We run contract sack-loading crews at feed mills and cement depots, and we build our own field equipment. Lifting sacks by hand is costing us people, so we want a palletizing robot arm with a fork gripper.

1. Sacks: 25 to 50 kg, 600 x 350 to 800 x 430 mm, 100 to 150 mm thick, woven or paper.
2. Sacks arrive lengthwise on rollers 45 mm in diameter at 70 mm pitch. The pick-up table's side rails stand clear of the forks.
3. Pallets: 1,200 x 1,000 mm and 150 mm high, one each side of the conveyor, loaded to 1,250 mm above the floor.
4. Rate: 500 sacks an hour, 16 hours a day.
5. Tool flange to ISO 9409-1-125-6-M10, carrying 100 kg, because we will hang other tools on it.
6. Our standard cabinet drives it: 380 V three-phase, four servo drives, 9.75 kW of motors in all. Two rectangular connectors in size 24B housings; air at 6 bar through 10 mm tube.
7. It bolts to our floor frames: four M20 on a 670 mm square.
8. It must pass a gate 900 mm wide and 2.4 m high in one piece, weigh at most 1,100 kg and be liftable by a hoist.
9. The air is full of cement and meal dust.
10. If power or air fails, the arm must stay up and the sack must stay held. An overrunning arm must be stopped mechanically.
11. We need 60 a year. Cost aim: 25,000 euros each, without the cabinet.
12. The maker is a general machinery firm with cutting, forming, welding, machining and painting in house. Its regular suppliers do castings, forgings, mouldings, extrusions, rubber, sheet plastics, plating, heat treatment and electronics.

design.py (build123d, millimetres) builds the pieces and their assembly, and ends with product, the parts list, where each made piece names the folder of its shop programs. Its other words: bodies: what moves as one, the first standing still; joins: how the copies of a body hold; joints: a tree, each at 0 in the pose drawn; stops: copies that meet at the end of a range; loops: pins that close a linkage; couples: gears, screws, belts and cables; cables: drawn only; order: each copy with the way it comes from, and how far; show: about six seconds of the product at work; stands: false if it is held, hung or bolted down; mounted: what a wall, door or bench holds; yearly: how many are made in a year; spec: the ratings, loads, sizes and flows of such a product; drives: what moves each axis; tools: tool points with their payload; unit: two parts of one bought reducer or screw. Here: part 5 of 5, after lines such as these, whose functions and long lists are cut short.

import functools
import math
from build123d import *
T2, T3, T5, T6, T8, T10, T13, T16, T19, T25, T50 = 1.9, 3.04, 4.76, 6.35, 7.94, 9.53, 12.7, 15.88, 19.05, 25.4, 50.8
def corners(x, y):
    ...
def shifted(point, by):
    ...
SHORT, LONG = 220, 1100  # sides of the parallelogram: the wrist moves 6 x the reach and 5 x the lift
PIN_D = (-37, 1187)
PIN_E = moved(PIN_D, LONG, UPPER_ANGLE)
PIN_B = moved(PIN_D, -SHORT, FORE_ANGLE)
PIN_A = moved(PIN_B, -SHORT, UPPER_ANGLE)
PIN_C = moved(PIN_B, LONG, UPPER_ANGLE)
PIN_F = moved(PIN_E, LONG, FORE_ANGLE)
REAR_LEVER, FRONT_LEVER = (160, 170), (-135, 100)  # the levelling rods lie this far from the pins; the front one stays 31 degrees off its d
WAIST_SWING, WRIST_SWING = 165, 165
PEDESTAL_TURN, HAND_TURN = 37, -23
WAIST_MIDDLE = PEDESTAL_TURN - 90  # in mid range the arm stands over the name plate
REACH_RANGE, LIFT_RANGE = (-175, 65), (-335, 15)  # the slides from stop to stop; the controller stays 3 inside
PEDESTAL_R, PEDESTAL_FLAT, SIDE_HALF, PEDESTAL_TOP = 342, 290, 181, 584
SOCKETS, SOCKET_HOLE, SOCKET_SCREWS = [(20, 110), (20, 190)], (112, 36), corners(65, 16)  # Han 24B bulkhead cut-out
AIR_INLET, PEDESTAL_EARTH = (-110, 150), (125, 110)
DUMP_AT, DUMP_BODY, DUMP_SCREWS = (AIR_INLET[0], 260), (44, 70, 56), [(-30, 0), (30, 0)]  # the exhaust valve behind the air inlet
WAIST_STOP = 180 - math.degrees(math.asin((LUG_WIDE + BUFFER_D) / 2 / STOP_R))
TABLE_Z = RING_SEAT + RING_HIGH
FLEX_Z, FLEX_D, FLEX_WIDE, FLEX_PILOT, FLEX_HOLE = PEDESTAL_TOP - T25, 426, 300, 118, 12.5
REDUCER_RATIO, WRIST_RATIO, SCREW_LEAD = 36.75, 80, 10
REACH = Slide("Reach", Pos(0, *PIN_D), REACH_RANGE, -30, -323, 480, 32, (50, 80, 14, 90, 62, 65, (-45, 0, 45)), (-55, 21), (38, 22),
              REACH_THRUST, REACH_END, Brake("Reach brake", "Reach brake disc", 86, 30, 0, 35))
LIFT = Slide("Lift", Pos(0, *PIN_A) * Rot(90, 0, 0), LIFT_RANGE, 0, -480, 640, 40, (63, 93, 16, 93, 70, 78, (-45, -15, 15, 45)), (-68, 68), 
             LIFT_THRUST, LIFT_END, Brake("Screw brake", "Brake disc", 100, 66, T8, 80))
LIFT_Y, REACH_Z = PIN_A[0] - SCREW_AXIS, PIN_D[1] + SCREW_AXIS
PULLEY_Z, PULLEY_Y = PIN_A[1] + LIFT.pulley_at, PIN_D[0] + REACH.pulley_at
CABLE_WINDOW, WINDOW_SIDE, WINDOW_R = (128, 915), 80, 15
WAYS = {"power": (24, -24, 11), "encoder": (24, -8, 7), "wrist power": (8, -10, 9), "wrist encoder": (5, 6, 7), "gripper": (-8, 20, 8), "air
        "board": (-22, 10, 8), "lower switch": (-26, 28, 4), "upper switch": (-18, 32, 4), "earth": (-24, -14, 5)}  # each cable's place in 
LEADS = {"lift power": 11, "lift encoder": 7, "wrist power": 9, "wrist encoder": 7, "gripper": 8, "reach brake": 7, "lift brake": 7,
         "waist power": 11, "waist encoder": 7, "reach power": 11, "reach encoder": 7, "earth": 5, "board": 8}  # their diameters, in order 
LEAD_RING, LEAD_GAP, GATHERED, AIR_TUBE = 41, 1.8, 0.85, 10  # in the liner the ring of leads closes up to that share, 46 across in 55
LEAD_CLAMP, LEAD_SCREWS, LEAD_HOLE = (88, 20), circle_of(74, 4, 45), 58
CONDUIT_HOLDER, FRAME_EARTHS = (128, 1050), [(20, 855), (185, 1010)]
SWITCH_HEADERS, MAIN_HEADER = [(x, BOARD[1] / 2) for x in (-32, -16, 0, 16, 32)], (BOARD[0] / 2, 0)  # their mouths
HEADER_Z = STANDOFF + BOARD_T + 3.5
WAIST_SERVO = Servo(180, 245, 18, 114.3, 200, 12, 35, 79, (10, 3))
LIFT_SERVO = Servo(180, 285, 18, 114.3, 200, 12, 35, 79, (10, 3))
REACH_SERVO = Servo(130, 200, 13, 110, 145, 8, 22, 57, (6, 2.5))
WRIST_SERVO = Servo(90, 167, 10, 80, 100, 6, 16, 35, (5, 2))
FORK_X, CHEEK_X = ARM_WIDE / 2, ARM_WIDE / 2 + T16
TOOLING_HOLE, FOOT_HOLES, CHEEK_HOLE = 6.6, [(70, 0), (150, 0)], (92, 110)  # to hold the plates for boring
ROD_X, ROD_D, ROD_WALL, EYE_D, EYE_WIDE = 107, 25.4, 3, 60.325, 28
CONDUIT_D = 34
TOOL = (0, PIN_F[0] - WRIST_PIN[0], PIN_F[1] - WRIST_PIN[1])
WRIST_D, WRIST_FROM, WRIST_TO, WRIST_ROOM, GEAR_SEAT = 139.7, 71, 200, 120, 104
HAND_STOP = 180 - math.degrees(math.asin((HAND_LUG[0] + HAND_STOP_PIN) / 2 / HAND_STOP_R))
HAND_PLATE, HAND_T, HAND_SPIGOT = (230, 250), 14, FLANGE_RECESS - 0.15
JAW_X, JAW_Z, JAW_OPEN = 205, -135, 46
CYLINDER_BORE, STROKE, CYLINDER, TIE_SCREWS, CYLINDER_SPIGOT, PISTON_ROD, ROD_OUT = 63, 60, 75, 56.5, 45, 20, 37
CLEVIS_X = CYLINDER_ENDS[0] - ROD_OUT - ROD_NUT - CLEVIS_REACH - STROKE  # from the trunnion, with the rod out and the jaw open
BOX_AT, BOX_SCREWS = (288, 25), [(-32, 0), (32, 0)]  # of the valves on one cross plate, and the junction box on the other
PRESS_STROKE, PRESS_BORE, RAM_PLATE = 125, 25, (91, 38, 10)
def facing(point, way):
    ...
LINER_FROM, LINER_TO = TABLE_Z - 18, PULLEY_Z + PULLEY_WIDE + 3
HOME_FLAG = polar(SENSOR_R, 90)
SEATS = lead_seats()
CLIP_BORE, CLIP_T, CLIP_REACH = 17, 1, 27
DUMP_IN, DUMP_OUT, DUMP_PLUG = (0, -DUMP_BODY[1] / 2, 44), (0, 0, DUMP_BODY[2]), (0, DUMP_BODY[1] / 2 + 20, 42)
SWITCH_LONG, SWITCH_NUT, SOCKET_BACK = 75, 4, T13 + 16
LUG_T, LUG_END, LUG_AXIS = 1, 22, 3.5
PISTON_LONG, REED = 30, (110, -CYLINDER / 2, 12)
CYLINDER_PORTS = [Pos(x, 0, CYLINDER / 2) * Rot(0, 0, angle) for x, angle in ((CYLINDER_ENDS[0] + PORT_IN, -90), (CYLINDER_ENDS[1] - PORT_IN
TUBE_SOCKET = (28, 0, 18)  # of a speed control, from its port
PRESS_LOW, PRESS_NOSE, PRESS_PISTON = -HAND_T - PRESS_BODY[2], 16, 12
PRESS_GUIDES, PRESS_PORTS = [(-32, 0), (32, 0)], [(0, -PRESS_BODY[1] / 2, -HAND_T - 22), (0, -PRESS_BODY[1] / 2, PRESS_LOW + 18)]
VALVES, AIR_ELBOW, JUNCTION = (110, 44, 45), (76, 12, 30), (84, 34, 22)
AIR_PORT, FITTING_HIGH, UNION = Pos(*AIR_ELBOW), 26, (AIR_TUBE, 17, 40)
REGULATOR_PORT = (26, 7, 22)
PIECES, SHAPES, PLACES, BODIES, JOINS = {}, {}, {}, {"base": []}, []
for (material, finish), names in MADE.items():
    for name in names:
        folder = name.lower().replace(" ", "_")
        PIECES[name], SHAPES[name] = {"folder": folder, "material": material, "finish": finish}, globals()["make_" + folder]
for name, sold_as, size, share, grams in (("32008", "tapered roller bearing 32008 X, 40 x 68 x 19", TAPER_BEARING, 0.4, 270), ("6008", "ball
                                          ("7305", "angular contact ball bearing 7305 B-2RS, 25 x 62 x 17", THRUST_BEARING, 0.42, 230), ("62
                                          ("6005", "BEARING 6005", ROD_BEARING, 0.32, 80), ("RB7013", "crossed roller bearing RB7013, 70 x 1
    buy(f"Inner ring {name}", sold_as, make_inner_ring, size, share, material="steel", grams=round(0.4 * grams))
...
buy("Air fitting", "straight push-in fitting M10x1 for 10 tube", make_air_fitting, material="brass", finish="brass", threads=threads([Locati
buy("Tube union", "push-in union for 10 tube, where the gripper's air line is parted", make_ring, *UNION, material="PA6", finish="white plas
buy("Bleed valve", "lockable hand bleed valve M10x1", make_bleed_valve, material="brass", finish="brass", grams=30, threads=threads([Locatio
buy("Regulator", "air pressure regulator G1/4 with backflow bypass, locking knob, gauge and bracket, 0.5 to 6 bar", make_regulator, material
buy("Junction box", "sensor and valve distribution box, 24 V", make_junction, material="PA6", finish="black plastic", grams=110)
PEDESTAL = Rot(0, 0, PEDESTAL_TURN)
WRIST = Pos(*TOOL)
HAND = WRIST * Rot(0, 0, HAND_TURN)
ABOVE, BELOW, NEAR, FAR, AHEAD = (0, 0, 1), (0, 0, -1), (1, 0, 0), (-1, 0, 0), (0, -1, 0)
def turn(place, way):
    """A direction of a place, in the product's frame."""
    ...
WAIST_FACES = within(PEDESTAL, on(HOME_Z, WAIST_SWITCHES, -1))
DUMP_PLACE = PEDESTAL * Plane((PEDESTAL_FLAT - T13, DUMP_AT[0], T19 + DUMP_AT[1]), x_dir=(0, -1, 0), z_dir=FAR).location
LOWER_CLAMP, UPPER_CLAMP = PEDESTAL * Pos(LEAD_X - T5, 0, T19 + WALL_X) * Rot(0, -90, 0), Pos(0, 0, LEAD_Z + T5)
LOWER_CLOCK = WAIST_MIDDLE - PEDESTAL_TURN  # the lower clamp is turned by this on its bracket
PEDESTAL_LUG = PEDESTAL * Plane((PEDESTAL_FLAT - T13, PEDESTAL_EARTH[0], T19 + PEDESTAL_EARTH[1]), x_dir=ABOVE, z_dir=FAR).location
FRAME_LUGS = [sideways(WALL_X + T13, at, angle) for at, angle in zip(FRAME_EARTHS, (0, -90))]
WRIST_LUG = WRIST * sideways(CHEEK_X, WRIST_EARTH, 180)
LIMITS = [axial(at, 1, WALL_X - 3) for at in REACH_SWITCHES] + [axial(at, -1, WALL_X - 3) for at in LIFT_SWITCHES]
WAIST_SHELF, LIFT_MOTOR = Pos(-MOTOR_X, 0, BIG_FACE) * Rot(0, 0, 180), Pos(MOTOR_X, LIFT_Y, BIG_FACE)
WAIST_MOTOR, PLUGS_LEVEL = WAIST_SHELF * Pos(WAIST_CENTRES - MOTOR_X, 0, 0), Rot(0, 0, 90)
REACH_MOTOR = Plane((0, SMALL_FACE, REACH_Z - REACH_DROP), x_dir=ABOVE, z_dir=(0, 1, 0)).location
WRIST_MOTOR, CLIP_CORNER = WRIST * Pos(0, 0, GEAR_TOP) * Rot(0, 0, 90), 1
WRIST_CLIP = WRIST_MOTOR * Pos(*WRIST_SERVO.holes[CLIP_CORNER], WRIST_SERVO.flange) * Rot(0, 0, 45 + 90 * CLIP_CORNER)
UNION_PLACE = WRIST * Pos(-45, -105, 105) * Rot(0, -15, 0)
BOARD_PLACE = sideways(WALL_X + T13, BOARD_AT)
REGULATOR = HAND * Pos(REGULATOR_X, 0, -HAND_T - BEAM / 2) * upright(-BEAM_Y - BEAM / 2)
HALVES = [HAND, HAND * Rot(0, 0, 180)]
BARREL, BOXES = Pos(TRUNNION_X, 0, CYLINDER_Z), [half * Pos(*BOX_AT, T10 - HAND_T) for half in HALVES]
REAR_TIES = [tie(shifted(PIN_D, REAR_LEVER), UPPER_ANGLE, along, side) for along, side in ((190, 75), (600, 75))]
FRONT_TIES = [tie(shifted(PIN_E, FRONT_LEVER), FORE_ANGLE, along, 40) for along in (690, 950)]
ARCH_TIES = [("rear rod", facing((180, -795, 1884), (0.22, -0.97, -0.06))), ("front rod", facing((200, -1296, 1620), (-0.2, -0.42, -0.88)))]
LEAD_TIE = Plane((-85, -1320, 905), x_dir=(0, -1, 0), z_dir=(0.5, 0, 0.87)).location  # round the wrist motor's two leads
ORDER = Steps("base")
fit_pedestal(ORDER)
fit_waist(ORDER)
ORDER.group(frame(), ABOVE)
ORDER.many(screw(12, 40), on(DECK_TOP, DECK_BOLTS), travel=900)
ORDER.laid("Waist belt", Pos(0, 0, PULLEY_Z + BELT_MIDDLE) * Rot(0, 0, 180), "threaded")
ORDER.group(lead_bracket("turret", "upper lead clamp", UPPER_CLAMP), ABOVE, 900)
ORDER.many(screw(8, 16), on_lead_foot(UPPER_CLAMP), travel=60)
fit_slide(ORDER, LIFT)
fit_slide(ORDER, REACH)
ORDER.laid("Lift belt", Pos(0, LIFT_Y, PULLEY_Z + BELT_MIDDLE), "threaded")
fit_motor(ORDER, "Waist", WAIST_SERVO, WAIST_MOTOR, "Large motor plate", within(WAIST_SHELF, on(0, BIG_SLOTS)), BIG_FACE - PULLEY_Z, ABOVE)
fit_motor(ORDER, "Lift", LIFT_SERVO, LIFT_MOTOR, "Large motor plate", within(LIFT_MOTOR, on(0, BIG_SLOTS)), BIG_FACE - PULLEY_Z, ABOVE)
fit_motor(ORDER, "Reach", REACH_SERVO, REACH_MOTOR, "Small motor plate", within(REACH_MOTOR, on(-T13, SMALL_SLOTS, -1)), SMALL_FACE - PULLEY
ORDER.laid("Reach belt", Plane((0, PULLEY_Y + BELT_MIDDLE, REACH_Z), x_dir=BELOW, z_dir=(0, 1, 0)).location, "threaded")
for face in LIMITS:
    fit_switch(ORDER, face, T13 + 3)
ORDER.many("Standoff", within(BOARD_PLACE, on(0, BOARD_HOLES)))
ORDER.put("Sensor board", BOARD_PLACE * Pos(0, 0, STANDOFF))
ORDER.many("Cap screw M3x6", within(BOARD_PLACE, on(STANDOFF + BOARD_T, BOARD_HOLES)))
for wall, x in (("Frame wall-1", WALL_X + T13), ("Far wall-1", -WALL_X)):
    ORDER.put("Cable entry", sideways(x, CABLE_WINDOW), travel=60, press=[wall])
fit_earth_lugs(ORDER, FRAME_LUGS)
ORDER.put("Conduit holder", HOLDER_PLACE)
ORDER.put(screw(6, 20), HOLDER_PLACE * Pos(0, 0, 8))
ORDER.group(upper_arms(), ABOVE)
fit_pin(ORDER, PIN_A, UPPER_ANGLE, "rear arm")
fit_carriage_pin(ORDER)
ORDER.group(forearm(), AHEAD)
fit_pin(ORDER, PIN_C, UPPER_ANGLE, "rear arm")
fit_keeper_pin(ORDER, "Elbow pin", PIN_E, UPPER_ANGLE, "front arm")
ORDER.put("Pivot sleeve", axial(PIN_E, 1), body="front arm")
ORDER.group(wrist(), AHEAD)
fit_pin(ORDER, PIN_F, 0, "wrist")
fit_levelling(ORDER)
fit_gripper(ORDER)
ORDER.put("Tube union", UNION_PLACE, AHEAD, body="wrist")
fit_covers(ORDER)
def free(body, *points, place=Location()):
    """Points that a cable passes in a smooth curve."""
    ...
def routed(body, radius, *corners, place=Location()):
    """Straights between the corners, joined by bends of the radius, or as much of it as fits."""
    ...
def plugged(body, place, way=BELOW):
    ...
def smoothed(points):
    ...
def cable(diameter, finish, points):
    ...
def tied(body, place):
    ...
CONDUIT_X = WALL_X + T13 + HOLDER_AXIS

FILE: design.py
CONDUIT = smoothed(routed("turret", 0, (CONDUIT_X, CONDUIT_HOLDER[0], CONDUIT_HOLDER[1] - 40), (CONDUIT_X, CONDUIT_HOLDER[0], CONDUIT_HOLDER[1] + 40))
                   + free("turret", (230, 210, 1300)) + plugged("rear rod", facing((119, 105, 1440), (-0.1, -0.99, 0.1)), ABOVE)
                   + tied("rear rod", REAR_TIES[0]) + tied("rear rod", REAR_TIES[1]) + [point for body, place in ARCH_TIES for point in plugged(body, place, ABOVE)]
                   + tied("front rod", FRONT_TIES[0]) + tied("front rod", FRONT_TIES[1] * Pos(0, 0, 40)))
SLEEVE = CONDUIT[-1:] + tied("front rod", FRONT_TIES[1] * Pos(16, 0, 140))  # tape round the leads, which leave it beside the stud, where the rod moves least


def in_conduit(across, aside):
    return [(body, at + Vector(NEAR) * across + Vector(NEAR).cross(way).normalized() * aside, way) for body, at, way in CONDUIT + SLEEVE[1:]]


def from_socket(socket, along, up=0):
    return PEDESTAL * Pos(PEDESTAL_FLAT - SOCKET_BACK, socket[0] + along, T19 + socket[1] + up)


def up_the_waist(start, lead):
    """From the connectors through the lower clamp and a slack loop in the pedestal into the reducer's tube."""
    seat = SEATS[lead]
    loop = [PEDESTAL * Pos(x, 0, z) * Rot(0, lean, 0) * Rot(0, 0, LOWER_CLOCK - share * WAIST_MIDDLE) * Pos(*seat, 0) for x, z, lean, share in SLACK_LOOP]
    liner = [Rot(0, 0, (1 - share) * WAIST_MIDDLE) * Pos(GATHERED * seat[0], GATHERED * seat[1], z) for z, share in IN_LINER]
    return (plugged("base", start, turn(PEDESTAL, FAR)) + routed("base", 0, (*seat, -T5 - 8), (*seat, LEAD_CLAMP[1] + 8), place=LOWER_CLAMP * Rot(0, 0, LOWER_CLOCK))
            + [point for body, places in (("base", loop), ("turret", liner)) for place in places for point in plugged(body, place, ABOVE)])


def over_the_tube(start, lead, *corners):
    """On through the upper clamp, then by the corners."""
    seat = SEATS[lead]
    return up_the_waist(start, lead) + routed("turret", 4 * LEADS.get(lead, AIR_TUBE), (*seat, TUBE_MOUTH), (*seat, corners[0][2]), *corners)


def in_window(way):
    return shifted(CABLE_WINDOW, WAYS[way][:2])


def through_window(start, lead, way, out, *corners):
    """Out of the tube and through a wall's window as far as x = out, then by the corners."""
    y, z = in_window(way)
    return over_the_tube(start, lead, (math.copysign(115, out), y, z), (out, y, z), *corners)


def to_motor(start, lead, way, out, plug):
    x, y, top = plug.position
    return cable(LEADS[lead], BLACK_LEAD, through_window(start, lead, way, out, (out, in_window(way)[0], top + 60), (x, y, top + 60), (x, y, top)))


def to_wrist(start, lead, across):
    return through_window(start, lead, lead, CONDUIT_X + across, (CONDUIT_X + across, in_window(lead)[0], 990)) + in_conduit(across, -WAYS[lead][0])


def in_clip(aside):
    return plugged("wrist", WRIST_CLIP * Pos(CLIP_REACH + aside, 0, CLIP_BORE / 2 + 2), AHEAD)


def in_tie(aside):
    return plugged("wrist", LEAD_TIE * Pos(aside, 0, 0), ABOVE)


def to_socket(start, along, up):
    """The lead of a waist switch or of the exhaust valve."""
    end = from_socket(SOCKETS[1], along, up)
    return cable(4, BLACK_LEAD, start + plugged("base", end * Pos(-50, 0, 0), NEAR) + plugged("base", end, NEAR))


def across_the_frame(way, y):
    """From the far wall to the near one, ahead of the rear arm's foot."""
    window, z = in_window(way)
    return [(-215, window, z), (-120, window, z), (-60, y, z), (60, y, z), (120, window, z), (230, window, z)]


def on_lug(place):
    return place * Pos(LUG_END, 0, LUG_AXIS)


def plug(motor, servo, k):
    return motor * Pos(*servo.plugs[k])


def switch_lead(k, face, *corners):
    """From a limit switch to its header on the board."""
    start, header = (face * Pos(0, 0, SWITCH_LONG)).position, (BOARD_PLACE * Pos(*SWITCH_HEADERS[k], HEADER_Z)).position
    out = (face * Pos(0, 0, SWITCH_LONG + 20)).position
    return cable(4, BLACK_LEAD, routed("turret", 18, start, out, *corners, header + Vector(0, 0, 22 + 7 * k), header))


def tube(*corners):
    return cable(8, BLUE_TUBE, routed("hand", 28, *corners, place=HAND))


def outlet(valve, level):
    return VALVES[0] / 2 - BOX_AT[0], VALVE_Y + 15 * valve, level


def jaw_tube(k, port, *corners):
    end = HALVES[k - 1] * BARREL * CYLINDER_PORTS[port] * Pos(*TUBE_SOCKET)
    return cable(8, BLUE_TUBE, routed("hand", 28, *corners, place=HAND) + plugged(f"cylinder {k}", end, FAR))


def reed_lead(k, port, *corners):
    start = HALVES[k - 1] * BARREL * Pos(*REED)
    return cable(3, BLACK_LEAD, plugged(f"cylinder {k}", start, FAR) + routed("hand", 14, *corners, (*port, BOX_TOP + 18), (*port, BOX_TOP), place=HAND))


BLACK_LEAD, EARTH_LEAD, BLUE_TUBE, TUBE_MOUTH = "black rubber", "#9fbf2a plastic", "#2f9fd0 plastic", LINER_TO + 2
SLACK_LOOP = [(-110, 150, -90, 0.16), (-240, 285, 0, 0.36), (-115, 425, 85, 0.56)]  # x, z, lean and share of the twist
IN_LINER = [(FLEX_Z, 0.75), (LINER_TO - 45, 0.95)]  # z and share
POWER, SIGNAL = ([from_socket(socket, along) for along in (-42, -25, -8, 8, 25, 42)] for socket in SOCKETS)
BOX_PORTS = [shifted(BOX_AT, port) for port in corners(14, 8)]
BOX_TOP, VALVE_Y = T10 - HAND_T + JUNCTION[2] + 8, -BOX_AT[1]
REACH_PLUGS = [plug(REACH_MOTOR * PLUGS_LEVEL, REACH_SERVO, k).position for k in (0, 1)]
REACH_BRAKE_Y, LIFT_BRAKE_Z = PIN_D[0] + REACH.brake_at + 20, PIN_A[1] + LIFT.brake_at + 40
REDUCER_IN, REDUCER_OUT = (REGULATOR * Pos(side * REGULATOR_PORT[0], *REGULATOR_PORT[1:]) for side in (-1, 1))

# The cabinet, which is left out, holds the drives and supplies; its floor cable ends at the two sockets and the air inlet.
# 380 V 3~, 16 A: four servo drives, each through the power socket (40 A contacts), with earth and two brake cores in its lead
#   waist 3 kW, 8 A, 24 A peak, and lift 4 kW, 10 A, 30 A peak: 4 x 2.5 + 2 x 0.75 mm2, 11 across
#   reach 2 kW, 5 A, 15 A peak: 4 x 1.5 + 2 x 0.75 mm2, 11 across; wrist 0.75 kW, 2 A, 6 A peak, which the drive must limit to 2 A for the gearbox and the stop pin: 4 x 0.75 + 2 x 0.5 mm2, 9 across
# Earth: the power socket's two earth terminals lead, in 6 mm2, to a lug of their own on the pedestal and on the turning frame;
#   from the frame 2.5 mm2 run through the conduit to the wrist
# 24 V 10 A for brakes: each drive's brake relay works its motor's brake (1 A), and those of reach and lift also their screw's brake (1.3 A at most)
# 5 V 0.3 A from each drive: its absolute encoder, on a screened lead of 7 through the signal socket
# Each screw brake's lead of 7 also carries its encoder to the drive's second feedback input. If screw and motor differ by 0.5 mm of travel,
#   the belt has broken or jumped, and the drive drops its brake relay: from rest, the wrist sinks about 40 mm.
# 24 V 2 A for signals: the sensor board (fused at 0.5 A; four limit switches and the wrist's home switch, to five inputs), the waist's home
#   and two limit switches (three inputs), and the gripper's junction box (two reed switches to two inputs). An axis that trips a limit
#   switch is braked at once, unless its encoder agrees and it is already slowing for that end.
# 24 V 1 A through the safety relay: the exhaust valve's coil, and the six outputs for the gripper's valve coils of 1.5 W
# Air at 6 bar: 10 tube through the exhaust valve to the valve block, 8 tubes to the cylinders; the bag press goes down through the regulator,
#   set to 5.5 bar, and with its rubber pad holds the sack against 0.8 g
# Stop buttons, gate switch and light curtain feed a two-channel safety relay in the cabinet: it drops the drives' contactors, the brake
#   supply and the valves' supply, so that all six brakes set, the air line is vented and no valve can be fired. The valves are bistable,
#   and the non-return valve keeps the sack held; the bleed valve behind it vents the gripper before anyone reaches in.
# The robot works inside a fence with that gate: belts, screws and linkage can be reached through the arm's slot.
# The waist belt runs round the leads; to change it, the sockets' modules are unclipped and drawn up through the reducer's tube.
CABLES = [
    to_motor(POWER[0], "waist power", "power", -230, plug(WAIST_MOTOR, WAIST_SERVO, 0)),
    to_motor(SIGNAL[0], "waist encoder", "encoder", -280, plug(WAIST_MOTOR, WAIST_SERVO, 1)),
    to_motor(POWER[1], "lift power", "power", 255, plug(LIFT_MOTOR, LIFT_SERVO, 0)),
    to_motor(SIGNAL[1], "lift encoder", "encoder", 285, plug(LIFT_MOTOR, LIFT_SERVO, 1)),
    *(cable(LEADS[lead], BLACK_LEAD, over_the_tube(start, lead, tuple(end))) for start, lead, end in zip((POWER[2], SIGNAL[2]), ("reach power", "reach encoder"), REACH_PLUGS)),
    cable(7, BLACK_LEAD, over_the_tube(from_socket(SOCKETS[0], 25, -8), "reach brake", (0, REACH_BRAKE_Y, 868), (0, REACH_BRAKE_Y, REACH_Z - REACH.brake.diameter / 2))),
    cable(7, BLACK_LEAD, through_window(from_socket(SOCKETS[0], 25, 8), "lift brake", "wrist encoder", -215, (-215, 135, 1050), (-215, LIFT_Y, 1300), (-215, LIFT_Y, LIFT_BRAKE_Z),
                                        (-LIFT.brake.diameter / 2, LIFT_Y, LIFT_BRAKE_Z))),
    cable(8, BLACK_LEAD, through_window(SIGNAL[3], "board", "board", 220, *((BOARD_PLACE * Pos(MAIN_HEADER[0] + y, 0, HEADER_Z)).position for y in (22, 0)))),
    *(to_socket(plugged("base", face * Pos(0, 0, SWITCH_LONG), ABOVE) + free("base", point, place=PEDESTAL), along, 10)
      for face, point, along in zip(WAIST_FACES, ((70, 120, 340), (60, -85, 370), (115, -70, 350)), (48, -48, -34))),
    to_socket(plugged("base", DUMP_PLACE * Pos(*DUMP_PLUG), ABOVE) + free("base", (185, -70, 310), place=PEDESTAL), -17, 10),
    cable(AIR_TUBE, BLUE_TUBE, routed("base", 32, (PEDESTAL_FLAT - T13 - 8, AIR_INLET[0], T19 + AIR_INLET[1]), (PEDESTAL_FLAT - T13 - DUMP_IN[2], AIR_INLET[0], T19 + AIR_INLET[1]),
                                      (PEDESTAL_FLAT - T13 - DUMP_IN[2], DUMP_AT[0], T19 + DUMP_AT[1] + DUMP_IN[1]), place=PEDESTAL)),
    cable(5, EARTH_LEAD, plugged("base", from_socket(SOCKETS[0], 49), turn(PEDESTAL, FAR)) + free("base", (215, 85, 165), (238, 120, 212), place=PEDESTAL)
          + plugged("base", on_lug(PEDESTAL_LUG), FAR)),
    cable(5, EARTH_LEAD, through_window(POWER[5], "earth", "earth", 212, (205, 85, 868))[:-1] + plugged("turret", on_lug(FRAME_LUGS[0]), FAR)),
    cable(4, EARTH_LEAD, plugged("turret", on_lug(FRAME_LUGS[1]), NEAR) + free("turret", (202, 155, 962)) + in_conduit(7, 10)
          + free("wrist", (165, -1335, 735), (135, -1325, 670), (100, -1285, 645)) + plugged("wrist", on_lug(WRIST_LUG), FAR)),
    switch_lead(0, LIMITS[0], (257, -250, 1000)),
    switch_lead(1, LIMITS[1], (257, 10, 1020)),
    switch_lead(2, LIMITS[2], (-257, 120, 890), *across_the_frame("lower switch", 20), (230, 50, 1000)),
    switch_lead(3, LIMITS[3], (-257, 200, 1250), (-257, 125, 1000), *across_the_frame("upper switch", 30), (235, 60, 1007)),
    cable(CONDUIT_D, "#e6e4e0 plastic", CONDUIT),
    cable(CONDUIT_D - 4, "#40200f plastic", SLEEVE),
    cable(9, BLACK_LEAD, to_wrist(POWER[3], "wrist power", 2) + free("wrist", (165, -1385, 752), (105, -1455, 750), (20, -1402, 733)) + in_clip(3.5)
          + free("wrist", (-105, -1322, 790)) + in_tie(3.5) + free("wrist", (-38, -1312, 945)) + plugged("wrist", plug(WRIST_MOTOR, WRIST_SERVO, 0))),

    cable(7, BLACK_LEAD, to_wrist(SIGNAL[4], "wrist encoder", -7) + free("wrist", (156, -1383, 759), (103, -1446, 756), (22, -1393, 737)) + in_clip(-4.5)
          + free("wrist", (-99, -1314, 790)) + in_tie(-4.5) + free("wrist", (-36, -1282, 968)) + plugged("wrist", plug(WRIST_MOTOR, WRIST_SERVO, 1))),
    cable(4, BLACK_LEAD, plugged("turret", BOARD_PLACE * Pos(*SWITCH_HEADERS[4], HEADER_Z), (0, 1, 0)) + free("turret", (195, 42, 990), (202, 98, 978)) + in_conduit(-9, 3)
          + free("wrist", (138, -1335, 735), (150, -1300, 650)) + routed("wrist", 20, (CHEEK_X + 25, *CHEEK_HOLE), (0, *CHEEK_HOLE), (*HOME_FLAG, 10 + SWITCH_LONG), place=WRIST)),
    cable(8, "#c79aa5 plastic", to_wrist(SIGNAL[5], "gripper", -2) + free("wrist", (148, -1340, 725), (150, -1340, 645))
          + free("hand", (128, -50, 55), (100, -125, 26), (92, -172, -38), (134, -182, -78), (176, -170, -38), (178, -115, 24), (180, -35, 24), (212, 17, 12), place=HAND) + plugged("hand", BOXES[0] * Pos(-JUNCTION[0] / 2, 0, 12), NEAR)),
    cable(AIR_TUBE, BLUE_TUBE, to_wrist(PEDESTAL * Pos(PEDESTAL_FLAT - T13 - DUMP_OUT[2], DUMP_AT[0], T19 + DUMP_AT[1]), "air", 8)
          + free("wrist", (158, -1348, 715), (158, -1358, 615), (80, -1410, 546), (-10, -1395, 540)) + routed("wrist", 0, (0, 0, 0), (0, 0, UNION[2]), place=UNION_PLACE)
          + free("wrist", (-140, -1430, 770), (-335, -1490, 828), (-385, -1320, 745)) + plugged("hand", BOXES[1] * AIR_PORT * Pos(0, 0, FITTING_HIGH))),
    jaw_tube(1, 0, outlet(-1, 20), (-180, VALVE_Y - 15, 20), (-120, -113, 13), (120, -113, 13), (200, -90, 9), (365, -90, 9), (365, -50, -3)),
    jaw_tube(1, 1, outlet(-1, 8), (-195, VALVE_Y - 15, 8), (-125, -122, 13), (125, -122, 13), (220, -100, 20), (380, -60, 16), (440, -26, -2)),
    jaw_tube(2, 0, outlet(1, 32), (-190, VALVE_Y + 15, 32), (-190, 88, 34), (-365, 88, 6), (-365, 50, -3)),
    jaw_tube(2, 1, outlet(1, 8), (-200, VALVE_Y + 15, 8), (-200, 50, 12), (-400, 40, 12), (-440, 26, -2)),
    tube(outlet(0, 8), (-140, VALVE_Y, 8), (-140, -62, PRESS_PORTS[1][2]), (0, -62, PRESS_PORTS[1][2]), PRESS_PORTS[1]),
    cable(8, BLUE_TUBE, routed("hand", 28, outlet(0, 32), (-165, VALVE_Y, 32), (-180, -147, 28), (-125, -147, -27), place=HAND) + plugged("hand", REDUCER_IN, NEAR)),
    cable(8, BLUE_TUBE, plugged("hand", REDUCER_OUT, NEAR) + routed("hand", 28, (30, -147, -27), (70, -147, -27), (70, -147, -96), (80, -72, -96), (80, -62, PRESS_PORTS[0][2]),
                                                                    (0, -62, PRESS_PORTS[0][2]), PRESS_PORTS[0], place=HAND)),
    reed_lead(1, BOX_PORTS[3], (420, -43, -52), (395, -43, -52), (395, -43, -14), (380, -15, BOX_TOP + 18)),
    reed_lead(2, BOX_PORTS[1], (-420, 43, -52), (-395, 46, -52), (-395, 56, 16), (-300, 66, 16), (-130, 113, 11), (130, 113, 11), (220, 50, BOX_TOP + 18)),
    cable(6, BLACK_LEAD, routed("hand", 24, (-BOX_AT[0], VALVE_Y + VALVES[1] / 2, 25), (-BOX_AT[0], 30, 25), (-140, 122, 18), (135, 122, 12), (250, 70, BOX_TOP + 28),
                                (*BOX_PORTS[0], BOX_TOP + 28), (*BOX_PORTS[0], BOX_TOP), place=HAND)),
]


# ---------------------------------------------------------------- axes
def hinge(name, parent, child, at, axis=NEAR, **more):
    return {"name": name, "type": "hinge", "on": parent, "moves": child, "at": tuple(at), "axis": axis, **more}


def slider(name, parent, child, at, axis, stroke, **more):
    return {"name": name, "type": "slide", "on": parent, "moves": child, "at": tuple(at), "axis": axis, "range": stroke, **more}


def swing(middle, half):
    return middle - half, middle + half


# The ranges of reach and lift are the slides' whole strokes, of which the wrist uses 1400 and 1720. The pantograph's work space has its corners
# cut off by the stops on the links, so the reach has all of its stroke only near a lift of -80. The controller stays 2 degrees inside these
# stops, above a flange height of 1850 within a radius of 1600, and outside a radius of 940 while a jaw cylinder points at the shell.
JOINTS = [
    hinge("waist", "base", "turret", (0, 0, TABLE_Z), ABOVE, range=swing(WAIST_MIDDLE, WAIST_SWING)),
    slider("reach", "turret", "reach carriage", (0, *PIN_D), (0, 1, 0), REACH_RANGE, after={"lift": -80}),
    slider("lift", "turret", "lift carriage", (0, *PIN_A), ABOVE, LIFT_RANGE),
    hinge("pin A", "lift carriage", "rear arm", (0, *PIN_A)),
    hinge("pin B", "rear arm", "link", (0, *PIN_B)),
    hinge("pin D", "reach carriage", "front arm", (0, *PIN_D)),
    hinge("pin E", "front arm", "forearm", (0, *PIN_E)),
    hinge("pin F", "forearm", "wrist", (0, *PIN_F)),
    hinge("bracket pin", "front arm", "bracket", (ROD_X, *PIN_E)),
    hinge("rear rod foot", "reach carriage", "rear rod", (ROD_X, *shifted(PIN_D, REAR_LEVER))),
    hinge("front rod head", "bracket", "front rod", (ROD_X, *shifted(PIN_E, FRONT_LEVER))),
    hinge("wrist", "wrist", "hand", (WRIST * Pos(0, 0, WRIST_FROM)).position, ABOVE, range=swing(-HAND_TURN, WRIST_SWING)),
    slider("press", "hand", "press", (HAND * Pos(0, 0, PRESS_LOW)).position, ABOVE, (-PRESS_STROKE, 0)),
    hinge("waist input", "turret", "waist input", (0, 0, PULLEY_Z), ABOVE),
    hinge("waist rotor", "turret", "waist rotor", WAIST_MOTOR.position, ABOVE),
    hinge("reach screw", "turret", "reach screw", (0, PIN_D[0] + REACH.fixed, REACH_Z), (0, 1, 0)),
    hinge("reach rotor", "turret", "reach rotor", REACH_MOTOR.position, (0, 1, 0)),
    hinge("lift screw", "turret", "lift screw", (0, LIFT_Y, PIN_A[1] + LIFT.fixed), ABOVE),
    hinge("lift rotor", "turret", "lift rotor", LIFT_MOTOR.position, ABOVE),
    hinge("wrist rotor", "wrist", "wrist rotor", WRIST_MOTOR.position, ABOVE),
]
LOOPS = [
    {"between": ["link", "front arm"], "at": (0, *PIN_D), "axis": NEAR},
    {"between": ["forearm", "rear arm"], "at": (0, *PIN_C), "axis": NEAR},
    {"between": ["rear rod", "bracket"], "at": (ROD_X, *shifted(PIN_E, REAR_LEVER)), "axis": NEAR},
    {"between": ["front rod", "wrist"], "at": (ROD_X, *shifted(PIN_F, FRONT_LEVER)), "axis": NEAR},
]
for k, half in enumerate(HALVES, 1):
    across, barrel = turn(half, (0, 1, 0)), half * BARREL
    JOINTS += [hinge(f"jaw {k}", "hand", f"jaw {k}", (half * Pos(JAW_X, 0, JAW_Z)).position, across, range=(0, JAW_OPEN)),
               hinge(f"trunnion {k}", "hand", f"cylinder {k}", barrel.position, across),
               slider(f"piston {k}", f"cylinder {k}", f"piston {k}", barrel.position, turn(half, NEAR), (0, STROKE))]
    LOOPS.append({"between": [f"piston {k}", f"jaw {k}"], "at": tuple((barrel * Pos(CLEVIS_X, 0, 0)).position), "axis": across})


def carriage_pose(radius, height):
    """Slider values that put the tool flange at this radius and height."""
    return {"reach": round((-radius - TOOL[1]) * SHORT / (SHORT + LONG), 1), "lift": round((TOOL[2] - height) * SHORT / LONG, 1)}


OPEN, SHUT = {"jaw 1": 0, "jaw 2": 0}, {"jaw 1": JAW_OPEN, "jaw 2": JAW_OPEN}

product = {
    "name": "Four-axis pantograph sack palletizer with fork gripper",
    "yearly": 60,
    "pieces": {name: facts for name, facts in PIECES.items() if name in PLACES},
    "bodies": BODIES,
    "joins": JOINS,
    "joints": JOINTS,
    "loops": LOOPS,
    "stops": [
        *({"joint": "waist", "at": at, "between": ["Turntable-1", "Waist buffer-1"]} for at in swing(WAIST_MIDDLE, WAIST_STOP)),
        *({"joint": "wrist", "at": at, "between": ["Output hub-1", "Wrist stop pin-1"]} for at in swing(-HAND_TURN, HAND_STOP)),
        {"joint": "lift", "at": LIFT_RANGE[0], "between": ["Lift nut housing-1", "Stop ring-1"]},
        {"joint": "lift", "at": LIFT_RANGE[1], "between": ["Lift nut-1", "Stop ring-2"]},
        {"joint": "reach", "at": REACH_RANGE[0], "between": ["Reach nut housing-1", "Stop ring-3"]},
        {"joint": "reach", "at": REACH_RANGE[1], "between": ["Reach nut-1", "Stop ring-4"]},
        *({"joint": "press", "at": at, "between": ["Press ram-1", "Press cylinder-1"]} for at in (-PRESS_STROKE, 0)),
        *({"joint": f"jaw {k}", "at": at, "between": [f"Jaw piston-{k}", f"Jaw cylinder-{k}"]} for k in (1, 2) for at in (0, JAW_OPEN)),
    ],
    "couples": [
        {"follows": "waist input", "drive": "waist", "ratio": -REDUCER_RATIO, "between": ["Reducer input-1", "Reducer flange-1"], "unit": True},
        {"follows": "waist rotor", "drive": "waist input", "between": ["Waist pulley-1", "Big pulley-1"], "belt": "Waist belt-1"},
        {"follows": "lift screw", "drive": "lift", "ratio": -360 / SCREW_LEAD, "between": ["Lift screw-1", "Lift nut-1"], "unit": True},
        {"follows": "lift rotor", "drive": "lift screw", "between": ["Lift pulley-1", "Screw pulley-1"], "belt": "Lift belt-1"},
        {"follows": "reach screw", "drive": "reach", "ratio": -360 / SCREW_LEAD, "between": ["Reach screw-1", "Reach nut-1"], "unit": True},
        {"follows": "reach rotor", "drive": "reach screw", "between": ["Reach pulley-1", "Screw pulley-2"], "belt": "Reach belt-1"},
        {"follows": "wrist rotor", "drive": "wrist", "ratio": WRIST_RATIO, "between": ["Gear input-1", "Gear output-1"], "unit": True},
    ],
    "drives": [
        {"joint": "waist", "by": ["Waist stator-1", "Waist rotor-1"], "rated": 1176, "peak": 2940, "speed": 98, "brake": True},  # the reducer's limits
        {"joint": "reach", "by": ["Reach stator-1", "Reach rotor-1"], "rated": 5400, "peak": 16000, "speed": 250, "brake": True},
        {"joint": "lift", "by": ["Lift stator-1", "Lift rotor-1"], "rated": 10800, "peak": 27000, "speed": 300, "brake": True},
        {"joint": "wrist", "by": ["Wrist stator-1", "Wrist rotor-1"], "rated": 120, "peak": 190, "speed": 200, "brake": True},  # the gearbox's limits
        *({"joint": f"jaw {k}", "by": [f"Jaw cylinder-{k}", f"Jaw piston-{k}"], "rated": 107, "peak": 119, "speed": 150} for k in (1, 2)),  # at 6 bar
        {"joint": "press", "by": ["Press cylinder-1", "Press ram-1"], "rated": 200, "peak": 225, "speed": 300},  # upward, at 6 bar
    ],
    "tools": [{"on": "Gripper plate-1", "at": tuple((HAND * Pos(0, 0, -320)).position), "payload_kg": 50}],
    "cables": CABLES,
    "order": ORDER.steps,
    "show": [
        {"move": SHUT, "seconds": 0.4},
        {"move": {"press": -45}, "seconds": 0.2},
        {"move": carriage_pose(1400, 1750), "seconds": 1.3},
        {"move": {"waist": -115, "wrist": 110, **carriage_pose(2050, 1500)}, "seconds": 2},
        {"move": carriage_pose(2050, 1000), "seconds": 0.6},
        {"move": {**OPEN, "press": -PRESS_STROKE}, "seconds": 0.5},
        {"move": {"press": 0, **carriage_pose(1800, 1350)}, "seconds": 0.6},
        {"move": {"waist": 0, "wrist": 0, "reach": 0, "lift": 0}, "seconds": 1.8},
    ],
    "stands": False,
    "mounted": ["Base plate-1"],
    "spec": {
        "grams": 832000,  # an estimate: 790 kg and a 42 kg gripper
        "volts": 380,
        "watts": 9750,
        "mates": [["Output hub-1", "PCD 125"]],
        "loads": [{"on": "Gripper plate-1", "newtons": 750, "way": BELOW}],  # the sack, lifted at half a g
    },
}
